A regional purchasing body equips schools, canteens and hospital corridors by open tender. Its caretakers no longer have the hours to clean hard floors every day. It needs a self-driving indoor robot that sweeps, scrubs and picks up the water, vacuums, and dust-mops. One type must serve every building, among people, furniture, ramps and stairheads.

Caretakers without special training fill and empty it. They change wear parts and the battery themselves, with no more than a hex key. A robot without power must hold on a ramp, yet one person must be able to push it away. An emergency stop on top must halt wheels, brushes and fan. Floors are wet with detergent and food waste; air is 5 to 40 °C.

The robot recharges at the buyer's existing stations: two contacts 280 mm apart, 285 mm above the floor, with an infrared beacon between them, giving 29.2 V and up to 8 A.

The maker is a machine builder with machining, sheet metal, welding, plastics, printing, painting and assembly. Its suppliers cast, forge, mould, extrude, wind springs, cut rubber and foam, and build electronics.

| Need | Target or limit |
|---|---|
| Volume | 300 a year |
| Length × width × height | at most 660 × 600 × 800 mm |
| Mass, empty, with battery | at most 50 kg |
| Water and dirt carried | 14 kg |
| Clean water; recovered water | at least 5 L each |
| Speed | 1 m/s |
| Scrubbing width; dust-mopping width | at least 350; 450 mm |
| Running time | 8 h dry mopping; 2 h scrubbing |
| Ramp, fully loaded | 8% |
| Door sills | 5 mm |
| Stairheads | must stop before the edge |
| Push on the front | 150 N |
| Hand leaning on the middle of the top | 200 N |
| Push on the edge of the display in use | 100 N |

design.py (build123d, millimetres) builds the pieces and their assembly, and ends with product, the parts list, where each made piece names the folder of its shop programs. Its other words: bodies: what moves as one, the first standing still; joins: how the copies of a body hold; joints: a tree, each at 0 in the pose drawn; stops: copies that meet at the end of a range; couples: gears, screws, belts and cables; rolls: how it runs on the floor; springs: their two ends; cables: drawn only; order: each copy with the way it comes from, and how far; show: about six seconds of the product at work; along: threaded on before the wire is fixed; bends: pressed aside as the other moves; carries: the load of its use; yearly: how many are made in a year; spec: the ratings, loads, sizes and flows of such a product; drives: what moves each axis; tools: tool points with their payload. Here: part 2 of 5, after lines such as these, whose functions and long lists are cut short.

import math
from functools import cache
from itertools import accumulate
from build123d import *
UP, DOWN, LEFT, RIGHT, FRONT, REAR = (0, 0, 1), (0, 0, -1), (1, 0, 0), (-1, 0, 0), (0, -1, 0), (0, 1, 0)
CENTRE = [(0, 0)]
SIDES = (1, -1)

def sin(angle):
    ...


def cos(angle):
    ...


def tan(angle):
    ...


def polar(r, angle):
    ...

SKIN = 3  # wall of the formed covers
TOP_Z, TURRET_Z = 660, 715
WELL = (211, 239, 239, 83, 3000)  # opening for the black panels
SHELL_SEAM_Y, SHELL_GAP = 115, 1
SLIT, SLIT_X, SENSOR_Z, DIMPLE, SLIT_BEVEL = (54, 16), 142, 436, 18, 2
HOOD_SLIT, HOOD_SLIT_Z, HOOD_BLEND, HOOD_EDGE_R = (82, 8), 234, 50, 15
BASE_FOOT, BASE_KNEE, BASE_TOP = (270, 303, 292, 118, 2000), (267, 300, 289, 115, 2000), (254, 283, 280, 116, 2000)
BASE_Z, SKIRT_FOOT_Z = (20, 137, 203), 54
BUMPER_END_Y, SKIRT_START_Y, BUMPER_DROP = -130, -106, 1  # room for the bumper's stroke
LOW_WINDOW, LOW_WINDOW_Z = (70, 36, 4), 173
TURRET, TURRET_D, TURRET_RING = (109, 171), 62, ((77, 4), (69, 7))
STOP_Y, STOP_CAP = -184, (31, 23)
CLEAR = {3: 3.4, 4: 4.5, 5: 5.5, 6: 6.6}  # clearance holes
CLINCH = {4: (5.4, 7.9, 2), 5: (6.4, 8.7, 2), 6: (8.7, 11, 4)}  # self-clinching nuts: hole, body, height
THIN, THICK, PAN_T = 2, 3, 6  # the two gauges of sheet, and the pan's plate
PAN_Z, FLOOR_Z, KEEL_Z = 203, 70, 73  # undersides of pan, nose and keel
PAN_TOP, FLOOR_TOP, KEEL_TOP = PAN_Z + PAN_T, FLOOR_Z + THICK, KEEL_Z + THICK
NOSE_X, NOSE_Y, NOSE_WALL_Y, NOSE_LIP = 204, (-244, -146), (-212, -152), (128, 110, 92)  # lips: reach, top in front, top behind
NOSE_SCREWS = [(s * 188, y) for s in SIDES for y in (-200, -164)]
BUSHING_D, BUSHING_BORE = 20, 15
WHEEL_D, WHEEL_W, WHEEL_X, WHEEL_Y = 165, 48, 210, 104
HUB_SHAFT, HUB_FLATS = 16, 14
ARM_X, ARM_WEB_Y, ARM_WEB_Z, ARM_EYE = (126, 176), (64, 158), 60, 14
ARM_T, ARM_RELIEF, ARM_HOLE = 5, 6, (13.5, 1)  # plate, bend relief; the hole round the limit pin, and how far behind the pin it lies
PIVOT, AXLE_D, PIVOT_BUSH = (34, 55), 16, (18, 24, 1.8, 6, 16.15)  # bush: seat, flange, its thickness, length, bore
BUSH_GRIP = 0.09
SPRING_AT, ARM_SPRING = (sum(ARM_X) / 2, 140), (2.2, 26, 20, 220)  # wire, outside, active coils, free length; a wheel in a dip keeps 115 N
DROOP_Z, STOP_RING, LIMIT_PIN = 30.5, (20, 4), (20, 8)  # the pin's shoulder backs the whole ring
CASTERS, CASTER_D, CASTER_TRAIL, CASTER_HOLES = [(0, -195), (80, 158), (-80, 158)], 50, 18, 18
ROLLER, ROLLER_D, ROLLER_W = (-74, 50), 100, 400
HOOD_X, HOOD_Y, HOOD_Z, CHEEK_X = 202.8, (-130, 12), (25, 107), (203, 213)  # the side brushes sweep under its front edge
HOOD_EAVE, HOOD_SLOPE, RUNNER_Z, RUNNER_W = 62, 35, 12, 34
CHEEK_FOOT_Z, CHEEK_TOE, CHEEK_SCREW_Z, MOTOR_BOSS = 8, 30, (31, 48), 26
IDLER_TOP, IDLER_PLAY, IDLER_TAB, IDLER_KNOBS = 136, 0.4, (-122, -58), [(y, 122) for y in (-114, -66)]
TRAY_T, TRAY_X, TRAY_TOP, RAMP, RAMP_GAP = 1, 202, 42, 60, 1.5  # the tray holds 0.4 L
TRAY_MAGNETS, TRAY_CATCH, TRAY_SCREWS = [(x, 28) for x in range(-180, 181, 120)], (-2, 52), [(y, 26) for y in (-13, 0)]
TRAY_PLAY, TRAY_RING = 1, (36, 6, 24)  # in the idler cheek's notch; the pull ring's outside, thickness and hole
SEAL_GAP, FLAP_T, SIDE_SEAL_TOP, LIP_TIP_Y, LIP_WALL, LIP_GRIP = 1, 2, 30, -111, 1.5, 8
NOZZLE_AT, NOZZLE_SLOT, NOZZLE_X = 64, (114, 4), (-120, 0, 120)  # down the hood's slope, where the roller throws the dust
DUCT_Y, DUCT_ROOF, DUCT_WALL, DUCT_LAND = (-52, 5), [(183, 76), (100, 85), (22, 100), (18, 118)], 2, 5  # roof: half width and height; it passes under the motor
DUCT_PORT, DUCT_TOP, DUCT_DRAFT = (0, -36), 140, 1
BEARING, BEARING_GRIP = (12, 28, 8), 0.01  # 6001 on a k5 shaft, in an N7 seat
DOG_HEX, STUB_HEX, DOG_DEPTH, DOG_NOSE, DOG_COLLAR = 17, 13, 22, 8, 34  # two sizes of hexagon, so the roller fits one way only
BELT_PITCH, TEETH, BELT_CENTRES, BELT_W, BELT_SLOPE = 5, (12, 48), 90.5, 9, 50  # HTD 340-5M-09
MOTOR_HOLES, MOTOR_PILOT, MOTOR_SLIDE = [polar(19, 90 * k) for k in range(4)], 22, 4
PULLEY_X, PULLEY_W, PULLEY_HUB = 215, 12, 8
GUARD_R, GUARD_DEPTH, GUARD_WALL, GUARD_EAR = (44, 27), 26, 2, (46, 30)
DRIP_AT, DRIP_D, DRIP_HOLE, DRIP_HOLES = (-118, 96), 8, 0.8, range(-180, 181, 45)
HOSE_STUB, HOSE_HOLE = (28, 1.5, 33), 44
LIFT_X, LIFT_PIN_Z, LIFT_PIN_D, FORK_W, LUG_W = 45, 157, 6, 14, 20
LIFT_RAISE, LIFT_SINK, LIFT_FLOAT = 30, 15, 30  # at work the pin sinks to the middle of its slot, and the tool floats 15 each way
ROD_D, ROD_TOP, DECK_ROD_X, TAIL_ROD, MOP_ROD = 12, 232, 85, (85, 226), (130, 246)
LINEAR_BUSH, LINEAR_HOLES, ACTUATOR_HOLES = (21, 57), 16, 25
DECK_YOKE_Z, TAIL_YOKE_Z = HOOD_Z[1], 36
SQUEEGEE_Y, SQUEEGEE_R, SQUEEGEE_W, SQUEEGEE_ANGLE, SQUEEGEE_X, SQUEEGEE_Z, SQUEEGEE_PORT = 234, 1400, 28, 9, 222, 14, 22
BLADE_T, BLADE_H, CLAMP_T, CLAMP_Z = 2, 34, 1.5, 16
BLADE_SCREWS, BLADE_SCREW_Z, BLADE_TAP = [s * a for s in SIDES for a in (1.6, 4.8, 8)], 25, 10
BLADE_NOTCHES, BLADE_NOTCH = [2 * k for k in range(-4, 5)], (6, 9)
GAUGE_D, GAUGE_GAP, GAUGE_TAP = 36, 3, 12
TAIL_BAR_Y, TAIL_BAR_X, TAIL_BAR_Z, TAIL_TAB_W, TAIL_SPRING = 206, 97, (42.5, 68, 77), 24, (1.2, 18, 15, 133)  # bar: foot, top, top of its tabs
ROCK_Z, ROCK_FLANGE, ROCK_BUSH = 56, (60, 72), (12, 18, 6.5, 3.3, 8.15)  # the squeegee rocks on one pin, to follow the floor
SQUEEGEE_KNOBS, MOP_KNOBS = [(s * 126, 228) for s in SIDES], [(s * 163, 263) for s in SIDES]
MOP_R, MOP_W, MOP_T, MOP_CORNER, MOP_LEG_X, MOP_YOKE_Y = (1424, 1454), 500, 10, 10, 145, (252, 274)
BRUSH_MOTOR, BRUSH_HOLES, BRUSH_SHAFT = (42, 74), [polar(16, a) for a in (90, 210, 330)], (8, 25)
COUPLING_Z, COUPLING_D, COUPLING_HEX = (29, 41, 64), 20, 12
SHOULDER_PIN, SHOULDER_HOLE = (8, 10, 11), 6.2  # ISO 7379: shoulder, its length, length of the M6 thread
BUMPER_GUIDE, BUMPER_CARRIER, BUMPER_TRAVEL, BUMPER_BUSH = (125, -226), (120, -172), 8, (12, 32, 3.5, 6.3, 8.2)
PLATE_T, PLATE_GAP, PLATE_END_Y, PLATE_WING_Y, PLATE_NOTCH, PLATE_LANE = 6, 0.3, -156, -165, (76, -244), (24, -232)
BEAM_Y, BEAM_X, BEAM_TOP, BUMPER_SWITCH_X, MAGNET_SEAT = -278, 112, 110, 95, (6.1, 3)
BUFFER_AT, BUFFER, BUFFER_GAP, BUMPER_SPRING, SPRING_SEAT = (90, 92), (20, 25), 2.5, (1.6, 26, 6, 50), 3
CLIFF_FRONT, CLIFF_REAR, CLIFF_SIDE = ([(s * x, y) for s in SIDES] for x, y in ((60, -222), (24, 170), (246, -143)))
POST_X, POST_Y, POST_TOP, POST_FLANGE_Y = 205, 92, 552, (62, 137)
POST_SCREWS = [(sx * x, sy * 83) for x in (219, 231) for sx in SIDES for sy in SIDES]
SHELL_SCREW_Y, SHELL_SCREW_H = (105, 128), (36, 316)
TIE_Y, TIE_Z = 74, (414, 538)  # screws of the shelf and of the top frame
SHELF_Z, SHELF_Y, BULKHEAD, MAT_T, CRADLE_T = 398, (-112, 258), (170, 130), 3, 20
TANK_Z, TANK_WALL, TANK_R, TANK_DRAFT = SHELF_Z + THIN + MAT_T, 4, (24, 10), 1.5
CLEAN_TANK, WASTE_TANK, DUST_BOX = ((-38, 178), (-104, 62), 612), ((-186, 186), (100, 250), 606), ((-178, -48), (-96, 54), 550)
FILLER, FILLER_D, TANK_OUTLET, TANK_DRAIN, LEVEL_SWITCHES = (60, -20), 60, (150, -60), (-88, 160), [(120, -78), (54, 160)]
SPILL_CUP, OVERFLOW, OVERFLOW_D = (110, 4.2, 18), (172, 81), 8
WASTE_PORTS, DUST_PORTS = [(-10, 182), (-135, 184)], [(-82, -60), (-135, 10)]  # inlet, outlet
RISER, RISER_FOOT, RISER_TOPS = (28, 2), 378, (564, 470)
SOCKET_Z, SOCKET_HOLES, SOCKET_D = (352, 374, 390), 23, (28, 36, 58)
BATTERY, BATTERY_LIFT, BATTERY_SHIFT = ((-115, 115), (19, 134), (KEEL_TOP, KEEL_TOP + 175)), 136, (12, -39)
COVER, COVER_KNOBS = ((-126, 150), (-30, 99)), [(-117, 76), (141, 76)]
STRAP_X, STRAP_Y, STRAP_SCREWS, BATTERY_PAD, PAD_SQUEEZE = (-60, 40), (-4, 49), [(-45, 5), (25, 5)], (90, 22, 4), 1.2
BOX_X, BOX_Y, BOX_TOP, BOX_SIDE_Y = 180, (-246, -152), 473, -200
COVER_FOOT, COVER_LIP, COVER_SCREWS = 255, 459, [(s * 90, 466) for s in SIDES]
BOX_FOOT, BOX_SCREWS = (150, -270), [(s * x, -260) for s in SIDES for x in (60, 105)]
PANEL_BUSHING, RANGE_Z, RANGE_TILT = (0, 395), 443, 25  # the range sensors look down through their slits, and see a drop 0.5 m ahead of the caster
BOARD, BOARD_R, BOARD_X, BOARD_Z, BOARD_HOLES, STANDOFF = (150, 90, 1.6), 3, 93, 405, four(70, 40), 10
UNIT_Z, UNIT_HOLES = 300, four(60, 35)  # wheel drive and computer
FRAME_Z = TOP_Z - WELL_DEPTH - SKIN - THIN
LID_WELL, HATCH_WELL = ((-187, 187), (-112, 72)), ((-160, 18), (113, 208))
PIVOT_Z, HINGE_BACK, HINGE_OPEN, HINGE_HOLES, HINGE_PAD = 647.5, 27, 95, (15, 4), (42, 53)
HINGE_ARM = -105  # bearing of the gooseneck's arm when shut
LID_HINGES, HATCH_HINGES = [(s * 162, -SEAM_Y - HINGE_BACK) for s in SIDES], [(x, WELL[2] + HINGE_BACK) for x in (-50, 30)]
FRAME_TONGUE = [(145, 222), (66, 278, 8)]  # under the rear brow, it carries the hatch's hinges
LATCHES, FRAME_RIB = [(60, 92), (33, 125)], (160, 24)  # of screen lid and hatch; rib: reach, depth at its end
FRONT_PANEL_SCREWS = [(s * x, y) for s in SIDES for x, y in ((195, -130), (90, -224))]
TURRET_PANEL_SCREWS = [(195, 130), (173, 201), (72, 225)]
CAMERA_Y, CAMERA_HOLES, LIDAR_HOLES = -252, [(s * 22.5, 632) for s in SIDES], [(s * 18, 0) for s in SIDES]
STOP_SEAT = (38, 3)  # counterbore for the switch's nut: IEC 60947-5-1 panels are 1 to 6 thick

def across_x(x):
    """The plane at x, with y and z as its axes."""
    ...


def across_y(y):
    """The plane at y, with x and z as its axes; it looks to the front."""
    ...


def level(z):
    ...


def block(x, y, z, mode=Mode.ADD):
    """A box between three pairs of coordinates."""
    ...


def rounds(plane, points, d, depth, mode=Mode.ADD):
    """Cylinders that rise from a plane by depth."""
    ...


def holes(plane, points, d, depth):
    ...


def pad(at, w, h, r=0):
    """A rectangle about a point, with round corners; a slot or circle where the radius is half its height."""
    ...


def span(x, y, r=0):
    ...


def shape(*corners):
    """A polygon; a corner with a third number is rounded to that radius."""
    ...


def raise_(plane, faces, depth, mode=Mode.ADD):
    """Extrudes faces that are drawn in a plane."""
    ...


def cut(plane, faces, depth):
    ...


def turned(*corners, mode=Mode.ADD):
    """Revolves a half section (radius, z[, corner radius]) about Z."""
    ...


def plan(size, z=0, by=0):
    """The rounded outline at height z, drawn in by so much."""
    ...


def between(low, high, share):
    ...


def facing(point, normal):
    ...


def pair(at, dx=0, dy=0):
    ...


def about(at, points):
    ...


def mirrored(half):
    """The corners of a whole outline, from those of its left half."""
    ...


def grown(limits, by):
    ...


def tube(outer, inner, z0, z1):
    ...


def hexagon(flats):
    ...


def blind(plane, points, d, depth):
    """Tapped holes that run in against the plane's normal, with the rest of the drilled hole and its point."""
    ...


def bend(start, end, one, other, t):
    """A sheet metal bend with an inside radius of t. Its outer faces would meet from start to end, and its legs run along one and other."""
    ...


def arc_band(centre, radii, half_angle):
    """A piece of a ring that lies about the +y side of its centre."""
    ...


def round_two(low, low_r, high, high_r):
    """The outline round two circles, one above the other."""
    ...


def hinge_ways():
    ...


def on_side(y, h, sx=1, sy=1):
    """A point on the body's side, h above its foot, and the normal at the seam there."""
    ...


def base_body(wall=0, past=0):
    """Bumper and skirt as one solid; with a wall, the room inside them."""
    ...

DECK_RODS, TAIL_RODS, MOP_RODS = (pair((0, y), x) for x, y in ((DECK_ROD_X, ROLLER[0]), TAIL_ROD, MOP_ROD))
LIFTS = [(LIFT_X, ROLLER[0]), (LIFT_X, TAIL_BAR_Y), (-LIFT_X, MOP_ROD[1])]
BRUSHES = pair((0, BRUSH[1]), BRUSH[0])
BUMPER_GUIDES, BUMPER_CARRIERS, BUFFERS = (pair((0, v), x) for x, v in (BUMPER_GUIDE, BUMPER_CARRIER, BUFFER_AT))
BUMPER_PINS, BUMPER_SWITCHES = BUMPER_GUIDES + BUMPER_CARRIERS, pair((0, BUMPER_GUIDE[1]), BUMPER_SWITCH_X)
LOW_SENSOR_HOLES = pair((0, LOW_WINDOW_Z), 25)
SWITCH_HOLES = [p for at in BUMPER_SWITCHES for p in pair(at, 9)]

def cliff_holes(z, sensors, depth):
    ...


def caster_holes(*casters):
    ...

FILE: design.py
@cache
def make_nose():
    t, (lip, lip_top, rear_top), (front, rear), (y0, y1) = THICK, NOSE_LIP, grown(NOSE_Y, -2 * THICK), NOSE_WALL_Y
    x, low = NOSE_X - 2 * t, FLOOR_Z + 2 * t
    with BuildPart() as nose:
        raise_(level(FLOOR_Z), shape((-x, rear), (-x, y0), (18 - x, front, 8), (x - 18, front, 8), (x, y0), (x, rear)), t)
        tongue = [(lip, low), (lip, lip_top, 5), (40, lip_top, 5), (40, PAN_Z - 10, 5)]
        raise_(across_y(NOSE_Y[0]), shape(*mirrored(tongue)), -t)
        raise_(across_y(NOSE_Y[1]), shape((-lip, low), (lip, low), (lip, rear_top, 5), (-lip, rear_top, 5)), t)
        for y, way in zip(NOSE_Y, (REAR, FRONT)):
            bend((-lip, y, FLOOR_Z), (lip, y, FLOOR_Z), way, UP, t)
        for s in SIDES:
            bend((s * NOSE_X, y0, FLOOR_Z), (s * NOSE_X, y1, FLOOR_Z), (-s, 0, 0), UP, t)
            block((s * NOSE_X, s * (NOSE_X - t)), NOSE_WALL_Y, (low, PAN_Z - 2 * t))
            bend((s * NOSE_X, y0, PAN_Z), (s * NOSE_X, y1, PAN_Z), (-s, 0, 0), DOWN, t)
            raise_(level(PAN_Z), shape((s * x, y0), (s * x, y1), (s * (x - 20), y1, 4), (s * (x - 20), y0, 4)), -t)
        holes(level(PAN_Z), NOSE_SCREWS, CLINCH[6][0], -t)
        holes(level(FLOOR_Z), caster_holes(CASTERS[0]), CLINCH[5][0], t)
        holes(level(FLOOR_Z), BRUSHES, 16.3, t)
        holes(level(FLOOR_Z), [p for at in BRUSHES for p in about(at, BRUSH_HOLES)], CLEAR[4], t)
        cliff_holes(FLOOR_Z, CLIFF_FRONT, t)
        holes(level(FLOOR_Z), BUMPER_PINS, SHOULDER_HOLE, t)
        holes(level(FLOOR_Z), BUMPER_SWITCHES, 8.3, t)
        holes(level(FLOOR_Z), SWITCH_HOLES, 3, t)
        holes(across_y(NOSE_Y[0]), BUFFERS, CLINCH[6][0], -t)
        holes(across_y(NOSE_Y[0]), LOW_SENSOR_HOLES, CLEAR[3], -t)
        cut(across_y(NOSE_Y[0]), span((-24, 24), (lip_top - 10, LOW_WINDOW_Z - 24), 10), -t)
    return nose.part


POST_GAP = SKIN + 0.07  # from the outside of the covers to the posts


def behind_post(y, h, sx, sy):
    """Where a cover's screw comes out of the post's flange, and the way in."""
    (point, normal), (seam, _) = on_side(y, h, sx, sy), on_side(SHELL_SEAM_Y, 0, sx, sy)
    return point - normal * ((point - seam).dot(normal) + POST_GAP + THIN), -normal


def post():
    """A Z section: its outer flange lies against the covers, its inner one carries shelf and top frame."""
    t, low, back = THIN, PAN_TOP + 2 * THIN, POST_Y + THIN
    point, normal = on_side(SHELL_SEAM_Y, 0)
    point -= normal * POST_GAP
    up = normal.cross(Vector(0, 1, 0)).normalized()
    along, inward = up.cross(normal), up.cross(Vector(0, 1, 0))
    corner = point + along * ((POST_Y - point.Y) / along.Y) + up * 12
    setback, height = 2 * t / tan(inward.get_angle(along) / 2), POST_TOP - 4 - corner.Z
    foot, head = corner + inward * setback, corner + inward * setback + up * height
    with BuildPart() as piece:
        raise_(across_y(POST_Y), shape((POST_X + 2 * t, low + 8), (POST_X + 7, low + 8), (POST_X + 7, low), (POST_X + 33, low), (foot.X, foot.Z), (head.X, head.Z), (head.X - 4, POST_TOP), (POST_X + 2 * t, POST_TOP)), -t)
        bend(corner, corner + up * height, inward, along, t)
        width = POST_FLANGE_Y[1] - POST_Y
        raise_(Plane(corner, along, normal), shape((setback, 0), (width, 0, 4), (width, height, 4), (setback, height)), -t)
        bend((POST_X, back, low + 8), (POST_X, back, POST_TOP), LEFT, FRONT, t)
        raise_(across_x(POST_X), shape((back - 2 * t, low + 8), (back - 2 * t, POST_TOP), (POST_FLANGE_Y[0], POST_TOP, 4), (POST_FLANGE_Y[0], low + 8, 4)), t)
        bend((POST_X + 7, back, PAN_TOP), (POST_X + 33, back, PAN_TOP), FRONT, UP, t)
        raise_(level(PAN_TOP), shape((POST_X + 7, back - 2 * t), (POST_X + 7, 72, 3), (POST_X + 33, 72, 3), (POST_X + 33, back - 2 * t)), t)
        holes(level(PAN_TOP), [p for p in POST_SCREWS if min(p) > 0], CLEAR[4], t)
        holes(across_x(POST_X), [(TIE_Y, z) for z in TIE_Z], CLEAR[5], t)
        for y in SHELL_SCREW_Y:
            for h in SHELL_SCREW_H:
                holes(facing(*on_side(y, h)), CENTRE, CLINCH[4][0], -8)
    return piece.part


@cache
def make_post_a():
    return post()


@cache
def make_post_b():
    with BuildPart() as piece:
        add(make_post_a())
        mirror(about=Plane.YZ, mode=Mode.REPLACE)
    return piece.part


PORTS = WASTE_PORTS + DUST_PORTS
SOCKET_SCREWS = [p for at in PORTS for p in pair(at, SOCKET_HOLES)]


@cache
def make_shelf():
    """Its bulkhead keeps the tanks from tipping forward in a collision, and their water from the electronics."""
    t, x, (front, rear), (half, high) = THIN, POST_X - 2 * THIN, SHELF_Y, BULKHEAD
    top = level(SHELF_Z + t)
    with BuildPart() as shelf:
        raise_(top, shape((-x, front), (x, front), (x, 225), (x - 12, rear, 8), (12 - x, rear, 8), (-x, 225)), -t)
        for s in SIDES:
            bend((s * POST_X, front, SHELF_Z), (s * POST_X, 225, SHELF_Z), (-s, 0, 0), UP, t)
            raise_(across_x(s * POST_X), shape((front, SHELF_Z + 2 * t), (225, SHELF_Z + 2 * t), (225, SHELF_Z + 30, 5), (front, SHELF_Z + 30, 5)), -s * t)
        bend((-half, front - 2 * t, SHELF_Z), (half, front - 2 * t, SHELF_Z), REAR, UP, t)
        raise_(across_y(front - 2 * t), shape((-half, SHELF_Z + 2 * t), (half, SHELF_Z + 2 * t), (half, SHELF_Z + high, 12), (-half, SHELF_Z + high, 12)), -t)
        bend((-half, rear + 2 * t, SHELF_Z), (half, rear + 2 * t, SHELF_Z), FRONT, UP, t)
        raise_(across_y(rear + 2 * t), shape((-half, SHELF_Z + 2 * t), (half, SHELF_Z + 2 * t), (half, SHELF_Z + 22, 4), (-half, SHELF_Z + 22, 4)), t)
        holes(across_x(-POST_X), pair((0, TIE_Z[0]), TIE_Y), CLINCH[5][0], 2 * POST_X)
        holes(top, PORTS, RISER[0] + 1, -t)
        holes(top, SOCKET_SCREWS, CLEAR[4], -t)
        holes(top, [TANK_OUTLET, TANK_DRAIN], 36, -t)
        holes(top, [OVERFLOW], BUSHING_D, -t)
        cut(top, span(*(grown((low + by, high + by), 2.5) for (low, high), by in zip(BATTERY, BATTERY_SHIFT)), 6), -t)
        holes(top, COVER_KNOBS, CLINCH[5][0], -t)
    return shelf.part


@cache
def make_battery_cover():
    """It shuts the battery's way through the shelf, and lies flush with the mat under clean tank and dust box."""
    (right, left), (front, rear), (x, y) = *COVER, DUST_PORTS[1]
    notch = [(right, y + 18, 3), (x + 28, y + 18, 5), (x + 28, y - 18, 5), (right, y - 18, 3)]
    with BuildPart() as cover:
        raise_(level(TANK_Z), shape((right, front, 6), (left, front, 6), (left, rear, 6), (right, rear, 6), *notch), -MAT_T)
        holes(level(TANK_Z), COVER_KNOBS, CLEAR[5], -MAT_T)
    return cover.part


def tank_floor():
    x, (front, rear) = POST_X - 9, SHELF_Y
    return shape((-x, front, 4), (x, front, 4), (x, 235, 10), (x - 10, rear - 1, 8), (10 - x, rear - 1, 8), (-x, 235, 10))


@cache
def make_tank_mat():
    with BuildPart() as mat:
        raise_(level(TANK_Z), tank_floor(), -MAT_T)
        cut(level(TANK_Z), [pad(at, 64, 34, 17) for at in PORTS], -MAT_T)
        cut(level(TANK_Z), span(*(grown(limits, 1) for limits in COVER), 7), -MAT_T)
        for at, d in ((TANK_OUTLET, 44), (TANK_DRAIN, 34), (OVERFLOW, BUSHING_D + 6)):
            holes(level(TANK_Z), [at], d, -MAT_T)
    return mat.part


@cache
def make_cradle():
    with BuildPart() as cradle:
        raise_(level(TANK_Z), tank_floor(), CRADLE_T)
        for x, y, top in (CLEAN_TANK, WASTE_TANK, DUST_BOX):
            by = ((top - TANK_Z) / 2 - CRADLE_T) * tan(TANK_DRAFT)
            cut(level(TANK_Z), span(grown(x, -by), grown(y, -by), TANK_R[0] - by), CRADLE_T)
        cut(level(TANK_Z), span(grown(COVER[0], 1), grown(COVER[1], 12), 7), CRADLE_T)
        holes(level(TANK_Z), COVER_KNOBS, 38, CRADLE_T)
        holes(level(TANK_Z), [OVERFLOW], OVERFLOW_D + 4, CRADLE_T)
    return cradle.part


HINGE_STOP = (PIVOT_Z - FRAME_Z + 2 / cos(HINGE_ARM + HINGE_OPEN)) / tan(-HINGE_ARM - HINGE_OPEN)  # the edge that the open hatch's arm meets


@cache
def make_top_frame():
    t, x, top = THIN, POST_X - 2 * THIN, FRAME_Z + THIN
    face, wide, (reach, deep), low = level(top), POST_Y - 2, FRAME_RIB, TIE_Z[1] - 14
    with BuildPart() as frame:
        raise_(face, plan(WELL, by=4), -t)
        block((-x, x), (-300, 300), (0, TOP_Z), Mode.INTERSECT)
        raise_(face, shape(*mirrored(FRAME_TONGUE)), -t)
        block((-45, 45), (-220, CAMERA_Y + 2 * t), (FRAME_Z, top))
        bend((-45, CAMERA_Y, top), (45, CAMERA_Y, top), REAR, DOWN, t)
        raise_(across_y(CAMERA_Y), shape((-45, top - 2 * t), (45, top - 2 * t), (45, 620, 4), (-45, 620, 4)), -t)
        for s in SIDES:
            bend((s * POST_X, -reach, top), (s * POST_X, reach, top), (-s, 0, 0), DOWN, t)
            raise_(across_x(s * POST_X), shape((-reach, top - 2 * t), (reach, top - 2 * t), (reach, top - deep, 6), (wide, low, 6), (-wide, low, 6), (-reach, top - deep, 6)), -s * t)
        holes(across_x(-POST_X), pair((0, TIE_Z[1]), TIE_Y), CLINCH[5][0], 2 * POST_X)
        holes(across_y(CAMERA_Y), CAMERA_HOLES, CLEAR[3], -t)
        cut(face, [span(*LID_WELL, 6), span(*HATCH_WELL, 20)], -t)
        cut(face, hinge_ways(), -t)
        for hinges, way, length in ((LID_HINGES, 1, HINGE_BACK + 5), (HATCH_HINGES, -1, HINGE_STOP)):
            cut(face, [span((hx - 9.5, hx + 9.5), (hy - way * 6, hy + way * length), 2) for hx, hy in hinges], -t)
        holes(face, [(0, STOP_Y)], STOP_SEAT[0], -t)
        holes(face, [TURRET], 16, -t)
        holes(face, LATCHES, 8.3, -t)
        holes(face, FRONT_PANEL_SCREWS + TURRET_PANEL_SCREWS + HINGE_SCREWS + about(TURRET, LIDAR_HOLES) + about((0, 11), LATCHES), CLEAR[3], -t)
    return frame.part


def hinge_screws(hinges, way):
    return [p for x, y in hinges for p in pair((x, y + way * HINGE_HOLES[1]), HINGE_HOLES[0])]


HINGE_SCREWS = hinge_screws(LID_HINGES, 1) + hinge_screws(HATCH_HINGES, -1)
STRAP_Z = BATTERY[2][1] + BATTERY_PAD[2] - PAD_SQUEEZE


@cache
def make_battery_pad():
    with BuildPart() as foam:
        raise_(level(0), pad((0, 0), *BATTERY_PAD[:2], 3), -BATTERY_PAD[2])
    return foam.part


@cache
def make_battery_strap():
    """A Z that holds the battery's front edge down in the pan's opening; its screws are reached through the shelf."""
    t, (right, left), (toe, tip), y, top = THIN, STRAP_X, STRAP_Y, BATTERY[1][0] - 2, STRAP_Z + THIN
    with BuildPart() as strap:
        block(STRAP_X, (y - t, y), (PAN_TOP + 2 * t, top - 2 * t))
        bend((right, y - t, top), (left, y - t, top), REAR, DOWN, t)
        raise_(level(top), shape((right, y + t), (left, y + t), (left, tip, 5), (right, tip, 5)), -t)
        bend((right, y, PAN_TOP), (left, y, PAN_TOP), FRONT, UP, t)
        raise_(level(PAN_TOP), shape((right, toe, 5), (left, toe, 5), (left, y - 2 * t), (right, y - 2 * t)), t)
        holes(level(PAN_TOP), STRAP_SCREWS, CLEAR[4], t)
    return strap.part


BOARD_SCREWS = [p for s in SIDES for p in about((s * BOARD_X, BOARD_Z), BOARD_HOLES)]
BOX_UNIT_SCREWS = [p for s in SIDES for p in about((s * BOARD_X, UNIT_Z), UNIT_HOLES)]
SENSOR_SCREWS = [p for s in SIDES for p in pair((s * SLIT_X, RANGE_Z - 6), 12)] + pair((0, SENSOR_Z - 6), 10) + pair((0, HOOD_SLIT_Z), 30)


@cache
def make_electronics_panel():
    """Its foot points forward, so its screws are reached from behind the front shell."""
    t, x, front, low, (half, toe) = THIN, BOX_X - 2 * THIN, BOX_Y[0], PAN_TOP + 2 * THIN, BOX_FOOT
    face = across_y(front)
    with BuildPart() as panel:
        raise_(face, shape((-half, low), (half, low), (x, low + 8), (x, BOX_TOP), (-x, BOX_TOP), (-x, low + 8)), -t)
        bend((-half, front + t, PAN_TOP), (half, front + t, PAN_TOP), FRONT, UP, t)
        raise_(level(PAN_TOP), shape((-half, front - t), (half, front - t), (half, toe, 8), (-half, toe, 8)), t)
        for s in SIDES:
            bend((s * BOX_X, front, low + 8), (s * BOX_X, front, BOX_TOP), (-s, 0, 0), REAR, t)
            raise_(across_x(s * BOX_X), shape((front + 2 * t, low + 8), (BOX_SIDE_Y, low + 8, 4), (BOX_SIDE_Y, BOX_TOP, 4), (front + 2 * t, BOX_TOP)), -s * t)
        holes(level(PAN_TOP), BOX_SCREWS, CLEAR[4], t)
        holes(face, COVER_SCREWS, CLINCH[4][0], -t)
        holes(face, BOARD_SCREWS, 4.2, -t)
        holes(face, BOX_UNIT_SCREWS, CLEAR[4], -t)
        holes(face, SENSOR_SCREWS, CLEAR[3], -t)
        holes(face, [PANEL_BUSHING], BUSHING_D, -t)
    return panel.part


@cache
def make_splash_cover():
    """A roof without holes. No lead passes through it, so it slides off to the left and bares plugs and fuses."""
    t, x, (front, back), top = THIN, BOX_X + 2 * THIN, grown(BOX_Y, THIN), BOX_TOP + 2 * THIN
    with BuildPart() as cover:
        block((-x, x), grown((front, back), -2 * t), (top - t, top))
        for y, s, foot in zip((front, back), SIDES, (COVER_LIP, COVER_FOOT)):
            bend((-x, y, top), (x, y, top), (0, s, 0), DOWN, t)
            raise_(across_y(y), shape((-x, foot, 4), (x, foot, 4), (x, top - 2 * t), (-x, top - 2 * t)), -s * t)
        holes(across_y(front), COVER_SCREWS, CLEAR[4], -t)
    return cover.part


def bare_board():
    with BuildPart() as board:
        raise_(level(0), pad((0, 0), *BOARD[:2], BOARD_R), BOARD[2])
        holes(level(0), BOARD_HOLES, 3.2, BOARD[2])
    return board.part


@cache
def make_power_board():
    return bare_board()


@cache
def make_control_board():
    return bare_board()


@cache
def make_charge_contact():
    with BuildPart() as contact:
        turned((0, -16), (2.4, -16), (3, -15.4), (3, -2.5), (2.3, -2.5), (2.3, 0), (12, 0), (12, 2), (11, 3), (0, 3))
    return contact.part


# ---------------------------------------------------------------- suspension
def flanged_bush(size, grip=BUSH_GRIP):
    seat, flange, thickness, length, bore = size
    r = (seat + grip) / 2
    with BuildPart() as bush:
        turned((bore / 2, -length), (seat / 2 - 0.4, -length), (r, -length + 0.8), (r, 0), (flange / 2, 0), (flange / 2, thickness), (bore / 2 + 0.4, thickness), (bore / 2, thickness - 0.4))
    return bush.part


@cache
def make_swing_arm():
    """About its pivot; the same piece serves both sides. The spring stands on the web, between the cheeks."""
    t, half, r = ARM_T, (ARM_X[1] - ARM_X[0]) / 2, ARM_EYE
    (start, end), web, hub = (y - PIVOT[0] for y in ARM_WEB_Y), ARM_WEB_Z - PIVOT[1], (WHEEL_Y - PIVOT[0], WHEEL_D / 2 - PIVOT[1])
    low, top, heel = web + t, hub[1] + 19, start - ARM_RELIEF
    cheek = shape((start, low), (end, low), (end, low + 14, 6), (hub[0] + 16, top, 16), (start, top, 30), (-r, r + 4, r), (-r, -r, r), (heel, -r, r), (heel, low + 5, 2.5), (start, low + 5, 2.5))
    with BuildPart() as arm:
        block((2 * t - half, half - 2 * t), (start, end), (web - t, web))
        for s in SIDES:
            bend((s * half, start, web - t), (s * half, end, web - t), (-s, 0, 0), UP, t)
            raise_(across_x(s * half), cheek, -s * t)
        holes(across_x(-half), CENTRE, PIVOT_BUSH[0], 2 * half)
        with BuildSketch(across_x(-half)):
            with Locations(hub):
                Circle(HUB_SHAFT / 2 + 0.1)
                Rectangle(HUB_SHAFT + 2, HUB_FLATS + 0.2, mode=Mode.INTERSECT)
        extrude(amount=2 * half, mode=Mode.SUBTRACT)
        holes(level(web), [(0, SPRING_AT[1] + ARM_HOLE[1] - PIVOT[0])], ARM_HOLE[0], -t)
    return arm.part


@cache
def make_pivot_bush():
    return flanged_bush(PIVOT_BUSH)


AXLE_CLIP_X = ARM_X[1] + PIVOT_BUSH[2] + 0.5


@cache
def make_pivot_axle():
    r, groove = AXLE_D / 2, AXLE_CLIP_X  # grooves for DIN 6799 12
    end = [(r, groove), (6, groove), (6, groove + 1.35), (r, groove + 1.35), (r, groove + 3.5), (r - 0.8, groove + 4.3), (0, groove + 4.3)]
    with BuildPart() as axle:
        turned(*end, *[(x, -z) for x, z in end[::-1]])
    return axle.part


@cache
def make_limit_pin():
    top, (body, stem) = PAN_Z - THICK, (d / 2 for d in LIMIT_PIN)
    step, end = ARM_WEB_Z + STOP_RING[1] - top, DROOP_Z - STOP_RING[1] - top
    with BuildPart() as pin:
        turned((0, 0), (body - 0.5, 0), (body, -0.5), (body, step + 0.5), (body - 0.5, step), (stem, step), (stem, end + 0.5), (stem - 0.5, end), (0, end))
        blind(level(0), CENTRE, 6, 14)
        blind(facing((0, 0, end), DOWN), CENTRE, 5, 12)
    return pin.part


@cache
def make_stop_ring():
    with BuildPart() as ring:
        tube(STOP_RING[0], LIMIT_PIN[1], 0, STOP_RING[1])
    return ring.part


ARM_SPRING_FITTED, BUMPER_SPRING_FITTED = PAN_Z - THICK - ARM_WEB_Z, NOSE_Y[0] - BEAM_Y + SPRING_SEAT
TAIL_SPRING_FITTED = PAN_TOP + 6 - LINEAR_BUSH[1] - TAIL_BAR_Z[2]


def coil(size, fitted):
    with BuildPart() as spring:
        tube(size[1], size[1] - 2 * size[0], 0, fitted)
    return spring.part


@cache
def make_arm_spring():
    return coil(ARM_SPRING, ARM_SPRING_FITTED)


# ---------------------------------------------------------------- brush deck
BELT_LINE = Pos(*ROLLER) * Rot(Z=BELT_SLOPE - 90)  # its y runs from the roller to the motor


def on_belt_line(points):
    return [tuple((BELT_LINE * Pos(*p)).position)[:2] for p in points]


MOTOR_AT = on_belt_line([(0, BELT_CENTRES)])[0]
MOTOR_SCREWS = on_belt_line(about((0, BELT_CENTRES), MOTOR_HOLES))  # all four stand clear of the belt's strands
GUARD_EARS = on_belt_line(pair((0, GUARD_EAR[1]), GUARD_EAR[0]))
CHEEK_MID = sum(CHEEK_X) / 2
CHEEK_SCREWS = [(CHEEK_MID, z) for z in CHEEK_SCREW_Z]


SLOPE_WAY, SLOPE_LENGTH = Vector(0, cos(HOOD_SLOPE), -sin(HOOD_SLOPE)), (HOOD_Z[1] - HOOD_EAVE) / sin(HOOD_SLOPE)
SLOPE_FACE = Plane((0, HOOD_Y[1] - SLOPE_LENGTH * cos(HOOD_SLOPE), HOOD_Z[1]), LEFT, Vector(LEFT).cross(SLOPE_WAY))  # with y down the slope
SLOPE_FLAT = (2 * THIN * tan(HOOD_SLOPE / 2), SLOPE_LENGTH - 2 * THIN * tan(45 - HOOD_SLOPE / 2))  # between its bends


@cache
def make_hood():
    """Its roof slopes down over the debris tray, which slides in on the runner at the foot of its rear wall. The slots in the slope are the nozzle."""
    t, x, ear, (front, rear), (foot, top) = THIN, HOOD_X, CHEEK_X[1], HOOD_Y, HOOD_Z
    knee, at_knee, at_eave = SLOPE_FACE.origin.Y, SLOPE_FLAT[0], SLOPE_LENGTH - SLOPE_FLAT[1]
    ears = span((-ear, ear), (foot, CHEEK_SCREW_Z[1] + 9), 3)
    with BuildPart() as hood:
        block((-x, x), (front + 2 * t, knee - at_knee), (top - t, top))
        bend((-x, front, top), (x, front, top), REAR, DOWN, t)
        raise_(across_y(front), [span((-x, x), (foot, top - 2 * t)), ears], -t)
        bend((-x, knee, top), (x, knee, top), FRONT, SLOPE_WAY, t)
        raise_(SLOPE_FACE, span((-x, x), SLOPE_FLAT), -t)
        bend((-x, rear, HOOD_EAVE), (x, rear, HOOD_EAVE), -SLOPE_WAY, DOWN, t)
        raise_(across_y(rear), [span((-x, x), (RUNNER_Z + t, HOOD_EAVE - at_eave)), ears], t)
        bend((-x, rear, RUNNER_Z - t), (x, rear, RUNNER_Z - t), FRONT, UP, t)
        raise_(level(RUNNER_Z), shape((-x, rear - 2 * t), (-x, rear - RUNNER_W, 4), (x, rear - RUNNER_W, 4), (x, rear - 2 * t)), -t)
        (near, far), tab = IDLER_TAB, -CHEEK_X[0]
        block((tab, tab + 3 * t), grown(IDLER_TAB, t), (top - t, top), Mode.SUBTRACT)
        block((tab + 2 * t, tab + 3 * t), IDLER_TAB, (top - t, top))
        bend((tab, near, top - t), (tab, far, top - t), LEFT, UP, t)
        raise_(across_x(tab), shape((near, top + t), (far, top + t), (far, IDLER_TOP, 8), (near, IDLER_TOP, 8)), t)
        holes(across_x(tab), IDLER_KNOBS, CLINCH[5][0], t)
        holes(across_y(rear), TRAY_MAGNETS, 6.2, t)
        holes(across_y(rear), CHEEK_SCREWS, CLEAR[4], rear - front)
        holes(level(top), DECK_RODS, CLEAR[6], -t)
        cut(SLOPE_FACE, [pad((at, NOZZLE_AT), *NOZZLE_SLOT, NOZZLE_SLOT[1] / 2) for at in NOZZLE_X], -t)
    return hood.part

@cache
def duct_body(wall=0):
    """The duct and its hose's stub as a solid that reaches down through the hood's slope; with a wall, the room inside them."""
    (front, rear), top, low, r = grown(DUCT_Y, -wall), DUCT_ROOF[-1][1], HOOD_EAVE, HOSE_STUB[0] / 2 - wall
    lean, root = (top - low) * tan(DUCT_DRAFT), top - 2 * DUCT_WALL
    with BuildPart() as body:
        raise_(across_y(rear), shape(*mirrored([(DUCT_ROOF[0][0] - wall + lean, low), *[(x - wall, z - wall) for x, z in DUCT_ROOF]])), rear - front)
        raise_(across_x(-HOOD_X), shape((front, low), (rear, low), (rear - lean, top), (front + lean, top)), 2 * HOOD_X, Mode.INTERSECT)
        add(Solid.make_cone(r + (DUCT_TOP - root) * tan(DUCT_DRAFT), r, DUCT_TOP - root, Plane((*DUCT_PORT, root))))
    return body.part.solid()


def under_slope():
    return Solid.extrude(SLOPE_FACE * span((-2 * HOOD_X, 2 * HOOD_X), (-SLOPE_LENGTH, 2 * SLOPE_LENGTH)), Vector(0, 0, -200))


@cache
def make_suction_duct():
    """A fishtail that is bonded over the nozzle's slots. It narrows toward its hose, so the air keeps its speed and carries the dust."""
    land = [(x + DUCT_LAND, (HOOD_Z[1] - z) / sin(HOOD_SLOPE) - DUCT_LAND) for x, z in DUCT_ROOF[:-1]]
    flange = SLOPE_FACE * shape(*mirrored([(land[0][0], SLOPE_FLAT[1], 3), *land, (land[-1][0], SLOPE_FLAT[0])]))
    with BuildPart() as duct:
        add(duct_body())
        extrude(flange, DUCT_WALL / cos(HOOD_SLOPE), dir=UP)
        add([duct_body(DUCT_WALL), under_slope()], mode=Mode.SUBTRACT)
    return duct.part


def lip_profile():
    """A channel that grips the hood's front edge, and a lip that trails, so litter pushes in under it."""
    front, back, foot, w = HOOD_Y[0], HOOD_Y[0] + THIN, HOOD_Z[0], LIP_WALL
    top, low = foot + LIP_GRIP, foot - w
    return [(front - w, top), (front - w, low), (front, low), (LIP_TIP_Y - w, SEAL_GAP), (LIP_TIP_Y, SEAL_GAP), (back + w, low), (back + w, top), (back, top), (back, foot), (front, foot), (front, top)]


@cache
def make_hood_lip():
    with BuildPart() as lip:
        raise_(across_x(-HOOD_X), shape(*lip_profile()), 2 * HOOD_X)
    return lip.part


RAMP_WAY = Vector(0, cos(RAMP), sin(RAMP))
TRAY_TOE = ROLLER[0] + (ROLLER_D / 2 + RAMP_GAP + FLAP_T + (RUNNER_Z - ROLLER[1]) * cos(RAMP)) / sin(RAMP)
RAMP_FACE = Plane((0, TRAY_TOE, RUNNER_Z), LEFT, Vector(LEFT).cross(RAMP_WAY))  # it looks at the roller, with y up the ramp


def up_ramp(z):
    return (z - RUNNER_Z) / sin(RAMP)


def before_flap(z, gap):
    """The point at height z that lies a gap ahead of the flap's face."""
    return TRAY_TOE + (z - RUNNER_Z) / tan(RAMP) - (FLAP_T + gap) / sin(RAMP), z


@cache
def make_debris_tray():
    """The roller sweeps grit up its leaning front wall and over into it. Water runs out at its open corners; magnets hold it, and it pulls out to the right."""
    t, x, rear, low = TRAY_T, TRAY_X - 2 * TRAY_T, HOOD_Y[1] - THIN, RUNNER_Z + 2 * TRAY_T
    at_toe, crest = 2 * t / tan(RAMP / 2), TRAY_TOE + up_ramp(TRAY_TOP) * cos(RAMP)
    with BuildPart() as tray:
        block((-x, x), (TRAY_TOE + at_toe, rear - 2 * t), (RUNNER_Z, RUNNER_Z + t))
        bend((-x, TRAY_TOE, RUNNER_Z), (x, TRAY_TOE, RUNNER_Z), REAR, RAMP_WAY, t)
        raise_(RAMP_FACE, span((-x, x), (at_toe, up_ramp(TRAY_TOP))), -t)
        bend((-x, rear, RUNNER_Z), (x, rear, RUNNER_Z), FRONT, UP, t)
        raise_(across_y(rear), span((-x, x), (low, TRAY_TOP)), t)
        near, far = TRAY_TOE + at_toe + 2 * t, rear - 4 * t
        for s in SIDES:
            bend((s * TRAY_X, near, RUNNER_Z), (s * TRAY_X, far, RUNNER_Z), (-s, 0, 0), UP, t)
            raise_(across_x(s * TRAY_X), shape((near, low), (far, low), (far, TRAY_TOP, 3), (crest + 4 * t, TRAY_TOP, 3)), -s * t)
        holes(across_x(-TRAY_X), TRAY_SCREWS, CLEAR[3], t)
    return tray.part


@cache
def make_hood_flap():
    """It carries the tray's ramp on down, and lets the water film pass."""
    with BuildPart() as flap:
        raise_(RAMP_FACE, span(grown((-TRAY_X, TRAY_X), 0.5), (up_ramp(SEAL_GAP), up_ramp(TRAY_TOP)), 1), FLAP_T)
    return flap.part


NOTCH_TOP = TRAY_TOP + FLAP_T * cos(RAMP) + 1.5 * TRAY_PLAY


@cache
def make_tray_handle():
    """It plugs the notch in the idler cheek; a magnet in its flange draws it home."""
    (inner, outer), rear, gap, (ring, thickness, eye), (y, z) = (-x for x in CHEEK_X), HOOD_Y[1] - THIN - IDLER_PLAY, TRAY_PLAY / 2, TRAY_RING, TRAY_CATCH
    plug = shape((*before_flap(CHEEK_FOOT_Z, gap), 2), (rear, CHEEK_FOOT_Z, 2), (rear, NOTCH_TOP - gap, 2), (*before_flap(NOTCH_TOP - gap, gap), 5))
    middle, height = rear - ring / 2, TRAY_SCREWS[0][1]
    with BuildPart() as handle:
        raise_(across_x(inner), plug, outer - inner)
        raise_(across_x(inner), span(grown([at[0] for at in TRAY_SCREWS], 5), grown((height, height), 5), 3), -TRAY_X - inner)
        raise_(across_x(outer), span((2 * y - rear, rear), (height, z + 7), 4), -5)
        raise_(level(height), shape((outer, rear), (outer - ring - 5, rear, 16), (outer - ring - 5, rear - ring, 16), (outer, rear - ring)), -thickness)
        holes(level(height), [(outer - 5 - ring / 2, middle)], eye, -thickness)
        holes(across_x(-TRAY_X), TRAY_SCREWS, 4, -6.5)  # for heat-set inserts M3
        holes(across_x(outer), [TRAY_CATCH], MAGNET_SEAT[0] + 0.1, -MAGNET_SEAT[1])
    return handle.part


@cache
def make_side_seal():
    """Bonded inside a cheek, it hangs to the floor from the lip to the flap."""
    gap, (tip, root) = 0.3, lip_profile()[4:6]
    with BuildPart() as seal:
        raise_(across_x(0), shape((root[0] + gap, SIDE_SEAL_TOP), (root[0] + gap, root[1]), (tip[0] + gap, SEAL_GAP), before_flap(SEAL_GAP, gap), before_flap(SIDE_SEAL_TOP, gap)), FLAP_T)
    return seal.part


def cheek(side, rest, play=0):
    """A side plate of the deck, between the hood's ears, with the roller's bearing seat open to the inside."""
    (front, rear), inside, depth = grown(HOOD_Y, -THIN - play), across_x(side * CHEEK_X[0]), side * (CHEEK_X[1] - CHEEK_X[0])
    raise_(inside, shape((front, HOOD_Z[1], 6), (front, HOOD_Z[0], 4), (front + CHEEK_TOE, CHEEK_FOOT_Z, 20), *rest(rear)), depth)
    holes(inside, [ROLLER], BEARING[1] - BEARING_GRIP, side * BEARING[2])
    holes(inside, [ROLLER], BEARING[1] - 4, depth)
    holes(inside, [DRIP_AT], DRIP_D + 0.1 + 2 * play, depth)


@cache
def make_drive_cheek():
    """Its top, like the motor's and the guard's, stays 25 under the pan when the deck is raised."""
    outside, top = across_x(CHEEK_X[1]), round(MOTOR_AT[1]) + MOTOR_BOSS
    with BuildPart() as plate:
        cheek(1, lambda rear: [(rear, CHEEK_FOOT_Z, 8), (rear, top, 22), (rear - 2 * MOTOR_BOSS, top, 22), (ROLLER[0] - MOTOR_BOSS, HOOD_Z[1], 20)])
        for y, way in zip(grown(HOOD_Y, -THIN), (FRONT, REAR)):
            for z in CHEEK_SCREW_Z:
                blind(facing((CHEEK_MID, y, z), way), CENTRE, 4, 10)
        slots = [(at, CLEAR[4]) for at in about((0, BELT_CENTRES), MOTOR_HOLES)] + [((0, BELT_CENTRES), MOTOR_PILOT + 0.4)]  # to tension the belt
        cut(outside, [BELT_LINE * pad(at, d, d + MOTOR_SLIDE, d) for at, d in slots], CHEEK_X[0] - CHEEK_X[1])
        holes(outside, GUARD_EARS, 4, CHEEK_X[0] - CHEEK_X[1])
    return plate.part


@cache
def make_idler_cheek():
    """The tray passes through its notch. Two star knobs hold it; to change the roller, it comes off through the skirt's arch."""
    notch = [(*before_flap(CHEEK_FOOT_Z, TRAY_PLAY), 3), (*before_flap(NOTCH_TOP, TRAY_PLAY), 5.5)]
    with BuildPart() as plate:
        cheek(-1, lambda rear: [*notch, (rear, NOTCH_TOP, 2), (rear, HOOD_EAVE, 12), (IDLER_TAB[1], IDLER_TOP, 12), (IDLER_TAB[0], IDLER_TOP, 8)], IDLER_PLAY)
        holes(across_x(-CHEEK_X[1]), IDLER_KNOBS, CLEAR[5], CHEEK_X[1] - CHEEK_X[0])
        holes(across_x(-CHEEK_X[1]), [TRAY_CATCH], *MAGNET_SEAT)
    return plate.part


STUB_R = (BEARING[0] + BEARING_GRIP) / 2


def roller_stub(flats, *end):
    """A hexagon with a cone nose that finds the roller's socket; outside the roller, hair guard, shoulder and bearing seat."""
    seat, r, corner, tip = CHEEK_X[0] - ROLLER_W / 2, STUB_R, flats / 2 / cos(30) + 0.1, -DOG_DEPTH - DOG_NOSE
    raise_(level(0.5), hexagon(flats), tip - 0.5)
    turned((0, 0.5), (corner, 0.5), (corner, -DOG_DEPTH), (corner - DOG_NOSE * tan(30), tip), (0, tip), mode=Mode.INTERSECT)
    turned((0, 0.5), (DOG_COLLAR / 2, 0.5), (DOG_COLLAR / 2, 2), (8, 2), (8, seat), (r, seat), *end)


DOG_END, DOG_FLAT = PULLEY_X + PULLEY_W + PULLEY_HUB - ROLLER_W / 2, 5


@cache
def make_drive_dog():
    r = STUB_R
    with BuildPart() as dog:
        roller_stub(DOG_HEX, (r, DOG_END - 0.5), (r - 0.5, DOG_END), (0, DOG_END))
        block((-r, r), (DOG_FLAT, r), (DOG_END - PULLEY_HUB, DOG_END), Mode.SUBTRACT)
    return dog.part


@cache
def make_idler_stub():
    r, end = STUB_R, CHEEK_X[1] - 1 - ROLLER_W / 2
    with BuildPart() as stub:
        roller_stub(STUB_HEX, (r, end - 0.5), (r - 0.5, end), (0, end))
    return stub.part


@cache
def make_belt_guard():
    base, hull = across_x(CHEEK_X[1]), lambda by: BELT_LINE * round_two((0, 0), GUARD_R[0] - by, (0, BELT_CENTRES), GUARD_R[1] - by)
    with BuildPart() as guard:
        raise_(base, hull(0), GUARD_DEPTH)
        fillet(guard.faces().sort_by(Axis.X)[-1].edges(), 3)
        raise_(base, BELT_LINE * pad((0, GUARD_EAR[1]), 2 * GUARD_EAR[0] + 12, 12, 6), 3)
        cut(base, hull(GUARD_WALL), GUARD_DEPTH - GUARD_WALL)
        holes(base, GUARD_EARS, CLEAR[4], 3)
    return guard.part


DRIP_X = (-CHEEK_X[1], CHEEK_X[1] + 10)


@cache
def make_drip_bar():
    with BuildPart() as bar:
        rounds(across_x(DRIP_X[0]), CENTRE, DRIP_D, DRIP_X[1] - DRIP_X[0])
        holes(across_x(DRIP_X[0]), CENTRE, DRIP_D - 2, DRIP_X[1] - DRIP_X[0])
        holes(level(0), [(x, 0) for x in DRIP_HOLES], DRIP_HOLE, -DRIP_D)
    return bar.part


def lift_lug(at, foot):
    """The upright of a yoke. Its slot lets the tool float over the actuator's pin."""
    (left, right), face, top, wide = grown((at[0], at[0]), LUG_W / 2), across_y(at[1] + THICK / 2), LIFT_PIN_Z + 10, LIFT_PIN_D + 0.3
    raise_(face, shape((left, foot), (right, foot), (right, top, 8), (left, top, 8)), THICK)
    cut(face, pad((at[0], LIFT_PIN_Z - LIFT_FLOAT / 2 - 0.15), wide, wide + LIFT_FLOAT, wide), THICK)


@cache
def make_deck_yoke():
    t, y, z = THICK, ROLLER[0], DECK_YOKE_Z
    x, back = grown((LIFT_X, LIFT_X), LUG_W / 2), y + t / 2
    with BuildPart() as yoke:
        raise_(level(z), span((-100, 100), (y - 30, y + 20), 8), t)
        cut(level(z), span(grown(x, 4), (back - 3 * t, y + 25), 1.5), t)
        block(x, (back - 3 * t, back - 2 * t), (z, z + t))
        bend((x[0], back, z), (x[1], back, z), FRONT, UP, t)
        lift_lug(LIFTS[0], z + 2 * t)
        holes(level(z), DECK_RODS, CLEAR[6], t)
    return yoke.part


@cache
def make_hose_stub():
    with BuildPart() as stub:
        tube(HOSE_STUB[0], HOSE_STUB[0] - 2 * HOSE_STUB[1], 0, HOSE_STUB[2])
    return stub.part


def guide_rod(foot):
    r, length = ROD_D / 2 - 0.01, ROD_TOP - foot
    with BuildPart() as rod:
        turned((0, 0), (r - 0.3, 0), (r, 0.3), (r, length - 1), (r - 1, length), (0, length))
        blind(facing((0, 0, 0), DOWN), CENTRE, 6, 15)
    return rod.part


@cache
def make_deck_rod():
    return guide_rod(DECK_YOKE_Z + THICK)


@cache
def make_tail_rod():
    return guide_rod(TAIL_BAR_Z[2])


# ---------------------------------------------------------------- squeegee and mop
TAIL_CENTRE, SQUEEGEE_TAP = (0, SQUEEGEE_Y - SQUEEGEE_R), 15
GAUGE_AT = (round(TAIL_CENTRE[1] + math.sqrt(SQUEEGEE_R**2 - SQUEEGEE_X**2)), GAUGE_GAP + GAUGE_D / 2)
TAIL_BAR_FRONT = TAIL_BAR_Y - THICK / 2
ROCK_Y = TAIL_BAR_FRONT - ROCK_BUSH[2] - 0.2 + SHOULDER_PIN[1]  # front of the yoke's flange


def tail_face(side, by=0):
    """Radius of the squeegee's front (-1) or rear (1) face, or of what lies by outside it."""
    return SQUEEGEE_R + side * (SQUEEGEE_W / 2 + by)


def on_tail(side, angle, by=0, z=BLADE_SCREW_Z):
    return Vector(*TAIL_CENTRE, z) + Vector(*polar(tail_face(side, by), 90 + angle)), Vector(*polar(side, 90 + angle))


@cache
def make_tail_bar():
    """It hangs on two rods and the tail's actuator, and bears the squeegee's pin."""
    t, x, y, (foot, top, tab) = THICK, TAIL_BAR_X, TAIL_BAR_FRONT, TAIL_BAR_Z
    inner, end = x - TAIL_TAB_W, TAIL_ROD[1] + 12
    half = [(x, foot), (x, tab - 2 * t), (inner, tab - 2 * t), (inner, top, 2)]
    with BuildPart() as bar:
        raise_(across_y(y), shape(*mirrored(half)), -t)
        lift_lug(LIFTS[1], top)
        for s in SIDES:
            bend((s * inner, y, tab), (s * x, y, tab), REAR, DOWN, t)
            raise_(level(tab), shape((s * inner, y + 2 * t), (s * x, y + 2 * t), (s * x, end, 6), (s * inner, end, 6)), -t)
        holes(level(tab), TAIL_RODS, CLEAR[6], -t)
        holes(across_y(y), [(0, ROCK_Z)], ROCK_BUSH[0], -t)
    return bar.part


@cache
def make_tail_spring():
    return coil(TAIL_SPRING, TAIL_SPRING_FITTED)


@cache
def make_squeegee_bush():
    return flanged_bush(ROCK_BUSH)


@cache
def make_tail_yoke():
    """Its flange rocks behind the tail bar, until one of its wings meets the bar's foot."""
    t, z, (x, top), (knob_x, knob_y) = THICK, TAIL_YOKE_Z, ROCK_FLANGE, SQUEEGEE_KNOBS[0]
    root, wing = ROCK_Y + 2 * t, TAIL_BAR_X + 8
    half = [(x, root), (x, root + 5, 2), (x + 5, root + 5, 2), (x + 5, TAIL_BAR_FRONT, 3), (wing, TAIL_BAR_FRONT, 6), (knob_x + 12, knob_y - 11, 8), (knob_x + 12, knob_y + 11, 8), (30, SQUEEGEE_Y + 18, 30)]
    with BuildPart() as yoke:
        raise_(level(z), shape(*mirrored(half)), t)
        bend((-x, ROCK_Y, z), (x, ROCK_Y, z), REAR, UP, t)
        raise_(across_y(ROCK_Y), shape((-x, z + 2 * t), (x, z + 2 * t), (x, top, 10), (-x, top, 10)), -t)
        holes(across_y(ROCK_Y), [(0, ROCK_Z)], SHOULDER_HOLE, -t)
        holes(level(z), SQUEEGEE_KNOBS, CLEAR[5], t)
        holes(level(z), [(0, SQUEEGEE_Y)], HOSE_STUB[0] + 0.2, t)
    return yoke.part


@cache
def make_squeegee_body():
    with BuildPart() as body:
        raise_(level(SQUEEGEE_Z), arc_band(TAIL_CENTRE, [tail_face(s) for s in (-1, 1)], SQUEEGEE_ANGLE + 1), TAIL_YOKE_Z - SQUEEGEE_Z)
        block((-SQUEEGEE_X, SQUEEGEE_X), (0, 300), (0, TAIL_YOKE_Z), Mode.INTERSECT)
        holes(level(TAIL_YOKE_Z), [(0, SQUEEGEE_Y)], SQUEEGEE_PORT, SQUEEGEE_Z - TAIL_YOKE_Z)
        blind(level(TAIL_YOKE_Z), SQUEEGEE_KNOBS, 5, SQUEEGEE_TAP)
        for side in SIDES:
            blind(facing((side * SQUEEGEE_X, *GAUGE_AT), (side, 0, 0)), CENTRE, 6, GAUGE_TAP)
            for angle in BLADE_SCREWS:
                blind(facing(*on_tail(side, angle)), CENTRE, 4, BLADE_TAP)
    return body.part


def tail_strip(side, by, thickness, z):
    raise_(level(z), arc_band(TAIL_CENTRE, (tail_face(side, by), tail_face(side, by + thickness)), SQUEEGEE_ANGLE), BLADE_H - z)
    for angle in BLADE_SCREWS:
        holes(facing(*on_tail(side, angle, by - 1)), CENTRE, CLEAR[4], thickness + 2)


@cache
def make_front_blade():
    with BuildPart() as blade:
        tail_strip(-1, 0, BLADE_T, 0)
        for angle in BLADE_NOTCHES:  # they let the water in
            point, normal = on_tail(-1, angle, -1, 0)
            cut(Plane(point, UP, normal), pad((0, 0), 2 * BLADE_NOTCH[1], BLADE_NOTCH[0]), BLADE_T + 2)
    return blade.part


@cache
def make_rear_blade():
    with BuildPart() as blade:
        tail_strip(1, 0, BLADE_T, 0)
    return blade.part


@cache
def make_front_clamp():
    with BuildPart() as strip:
        tail_strip(-1, BLADE_T, CLAMP_T, CLAMP_Z)
    return strip.part


@cache
def make_rear_clamp():
    with BuildPart() as strip:
        tail_strip(1, BLADE_T, CLAMP_T, CLAMP_Z)
    return strip.part


@cache
def make_mop_yoke():
    """A bridge behind the squeegee's hose: the mop has a lift of its own."""
    t, z, (front, rear), leg, (rod_x, rod_y) = THICK, DECK_YOKE_Z, MOP_YOKE_Y, MOP_LEG_X, MOP_ROD
    x, lug, back, toe = leg - 2 * t, grown((-LIFT_X, -LIFT_X), LUG_W / 2), rod_y - t / 2, MOP_KNOBS[0][0] + 11
    half = [(x, rear), (x, rod_y - 9, 6), (rod_x - 9, rod_y - 9, 6), (rod_x - 18, front + 2, 6)]
    with BuildPart() as yoke:
        raise_(level(z), shape(*mirrored(half)), t)
        block(lug, (back + 2 * t, front + 2), (z, z + t))
        bend((lug[0], back, z), (lug[1], back, z), REAR, UP, t)
        lift_lug(LIFTS[2], z + 2 * t)
        for s in SIDES:
            bend((s * leg, front, z + t), (s * leg, rear, z + t), (-s, 0, 0), DOWN, t)
            block((s * leg, s * (leg - t)), MOP_YOKE_Y, (TAIL_YOKE_Z + 2 * t, z - t))
            bend((s * (leg - t), front, TAIL_YOKE_Z), (s * (leg - t), rear, TAIL_YOKE_Z), (s, 0, 0), UP, t)
            raise_(level(TAIL_YOKE_Z), shape((s * (leg + t), front), (s * toe, front, 8), (s * toe, rear, 8), (s * (leg + t), rear)), t)
        holes(level(z), MOP_RODS, CLEAR[6], t)
        holes(level(TAIL_YOKE_Z), MOP_KNOBS, CLEAR[5], t)
    return yoke.part


def mop(z, thickness):
    reach = MOP_R[1] - MOP_CORNER
    band = arc_band(TAIL_CENTRE, MOP_R, math.degrees(math.asin((MOP_W / 2 - MOP_CORNER) / reach) + math.asin(MOP_CORNER / reach)))
    raise_(level(z), band.fillet_2d(MOP_CORNER, band.vertices()), thickness)


@cache
def make_mop_plate():
    with BuildPart() as plate:
        mop(MOP_T, THIN)
        holes(level(MOP_T), MOP_KNOBS, 7.1, THIN)
    return plate.part


@cache
def make_mop_pad():
    with BuildPart() as felt:
        mop(0, MOP_T)
    return felt.part


# ---------------------------------------------------------------- side brush drive and bumper guide
COUPLING_SCREW_Z, COUPLING_FLOOR = COUPLING_Z[2] - 8, FLOOR_TOP - BRUSH_SHAFT[1] - 2


@cache
def make_brush_coupling():
    """Its hexagon drives the brush, and a pair of magnets holds it on: it is pulled off by hand."""
    (foot, step, top), r, bore = COUPLING_Z, COUPLING_D / 2, BRUSH_SHAFT[0] / 2
    with BuildPart() as coupling:
        turned((0, step), (r, step), (r, top - 0.5), (r - 0.5, top), (bore, top), (bore, COUPLING_FLOOR), (0, COUPLING_FLOOR - bore / tan(59)))
        raise_(level(foot), hexagon(COUPLING_HEX), step - foot)
        holes(level(foot), CENTRE, *MAGNET_SEAT)
        holes(across_x(0), [(0, COUPLING_SCREW_Z)], 4, r)
    return coupling.part


PLATE_TOP = FLOOR_Z - PLATE_GAP
BUMPER_BUSH_Z = FLOOR_Z - BUMPER_BUSH[3] - 0.05


def roller_window(at, play, spare=0):
    """The opening that a roller of the bumper needs, with play at each side and spare at each end."""
    r = BUMPER_BUSH[0] / 2
    return span(grown((at[0], at[0]), r + play), grown((at[1] - BUMPER_TRAVEL, at[1]), r + spare), 3.5)


@cache
def make_bumper_plate():
    """A horseshoe that is bonded all round inside the bumper and backs its wings. The ends of its two front slots are the bumper's stops."""
    top, (notch_x, notch_y), (lane, lane_y) = level(PLATE_TOP), PLATE_NOTCH, PLATE_LANE
    size = between(BASE_FOOT, BASE_KNEE, (PLATE_TOP + BUMPER_DROP - BASE_Z[0]) / (BASE_Z[1] - BASE_Z[0]))
    with BuildPart() as plate:
        raise_(top, plan(size, by=SKIN + 0.02), -PLATE_T)
        block((-300, 300), (PLATE_END_Y, -320), (0, FLOOR_Z), Mode.INTERSECT)
        cut(top, [span((-notch_x, notch_x), (notch_y, 0), 8)] + [span((x - lane, x + lane), (lane_y, 0), 6) for x, _ in BRUSHES], -PLATE_T)
        cut(top, [span((x, 2 * x), (PLATE_WING_Y, 0)) for x, _ in BRUSHES], -PLATE_T)
        cut(top, [roller_window(at, 0.7) for at in BUMPER_GUIDES] + [roller_window(at, 5, 1.5) for at in BUMPER_CARRIERS], -PLATE_T)
        holes(top, BUMPER_SWITCHES, MAGNET_SEAT[0], -MAGNET_SEAT[1])
    return plate.part


@cache
def make_bumper_beam():
    """It seats the two springs. The bosses inside them meet the buffers as soon as the sensors have tripped."""
    back, anvil, (wire, outer, *_) = across_y(BEAM_Y), NOSE_Y[0] - BUFFER[1] - BUFFER_GAP, BUMPER_SPRING
    with BuildPart() as beam:
        raise_(back, span((-BEAM_X, BEAM_X), (PLATE_TOP, BEAM_TOP), 4), 30)
        add(Pos(Z=-BUMPER_DROP) * base_body(SKIN + 0.05, 1), mode=Mode.INTERSECT)
        cut(back, [span(x, (PLATE_TOP + 3, BEAM_TOP - 3), 3) for x in ((-72, -26), (-23, 23), (26, 72))], 14)
        holes(back, BUFFERS, outer + 0.6, SPRING_SEAT)
        rounds(across_y(anvil), BUFFERS, outer - 2 * wire - 0.8, anvil - BEAM_Y + SPRING_SEAT)
    return beam.part


@cache
def make_bumper_bush():
    """A roller; the plate rides on its flange."""
    return flanged_bush(BUMPER_BUSH, 0)


@cache
def make_bumper_spring():
    return coil(BUMPER_SPRING, BUMPER_SPRING_FITTED)
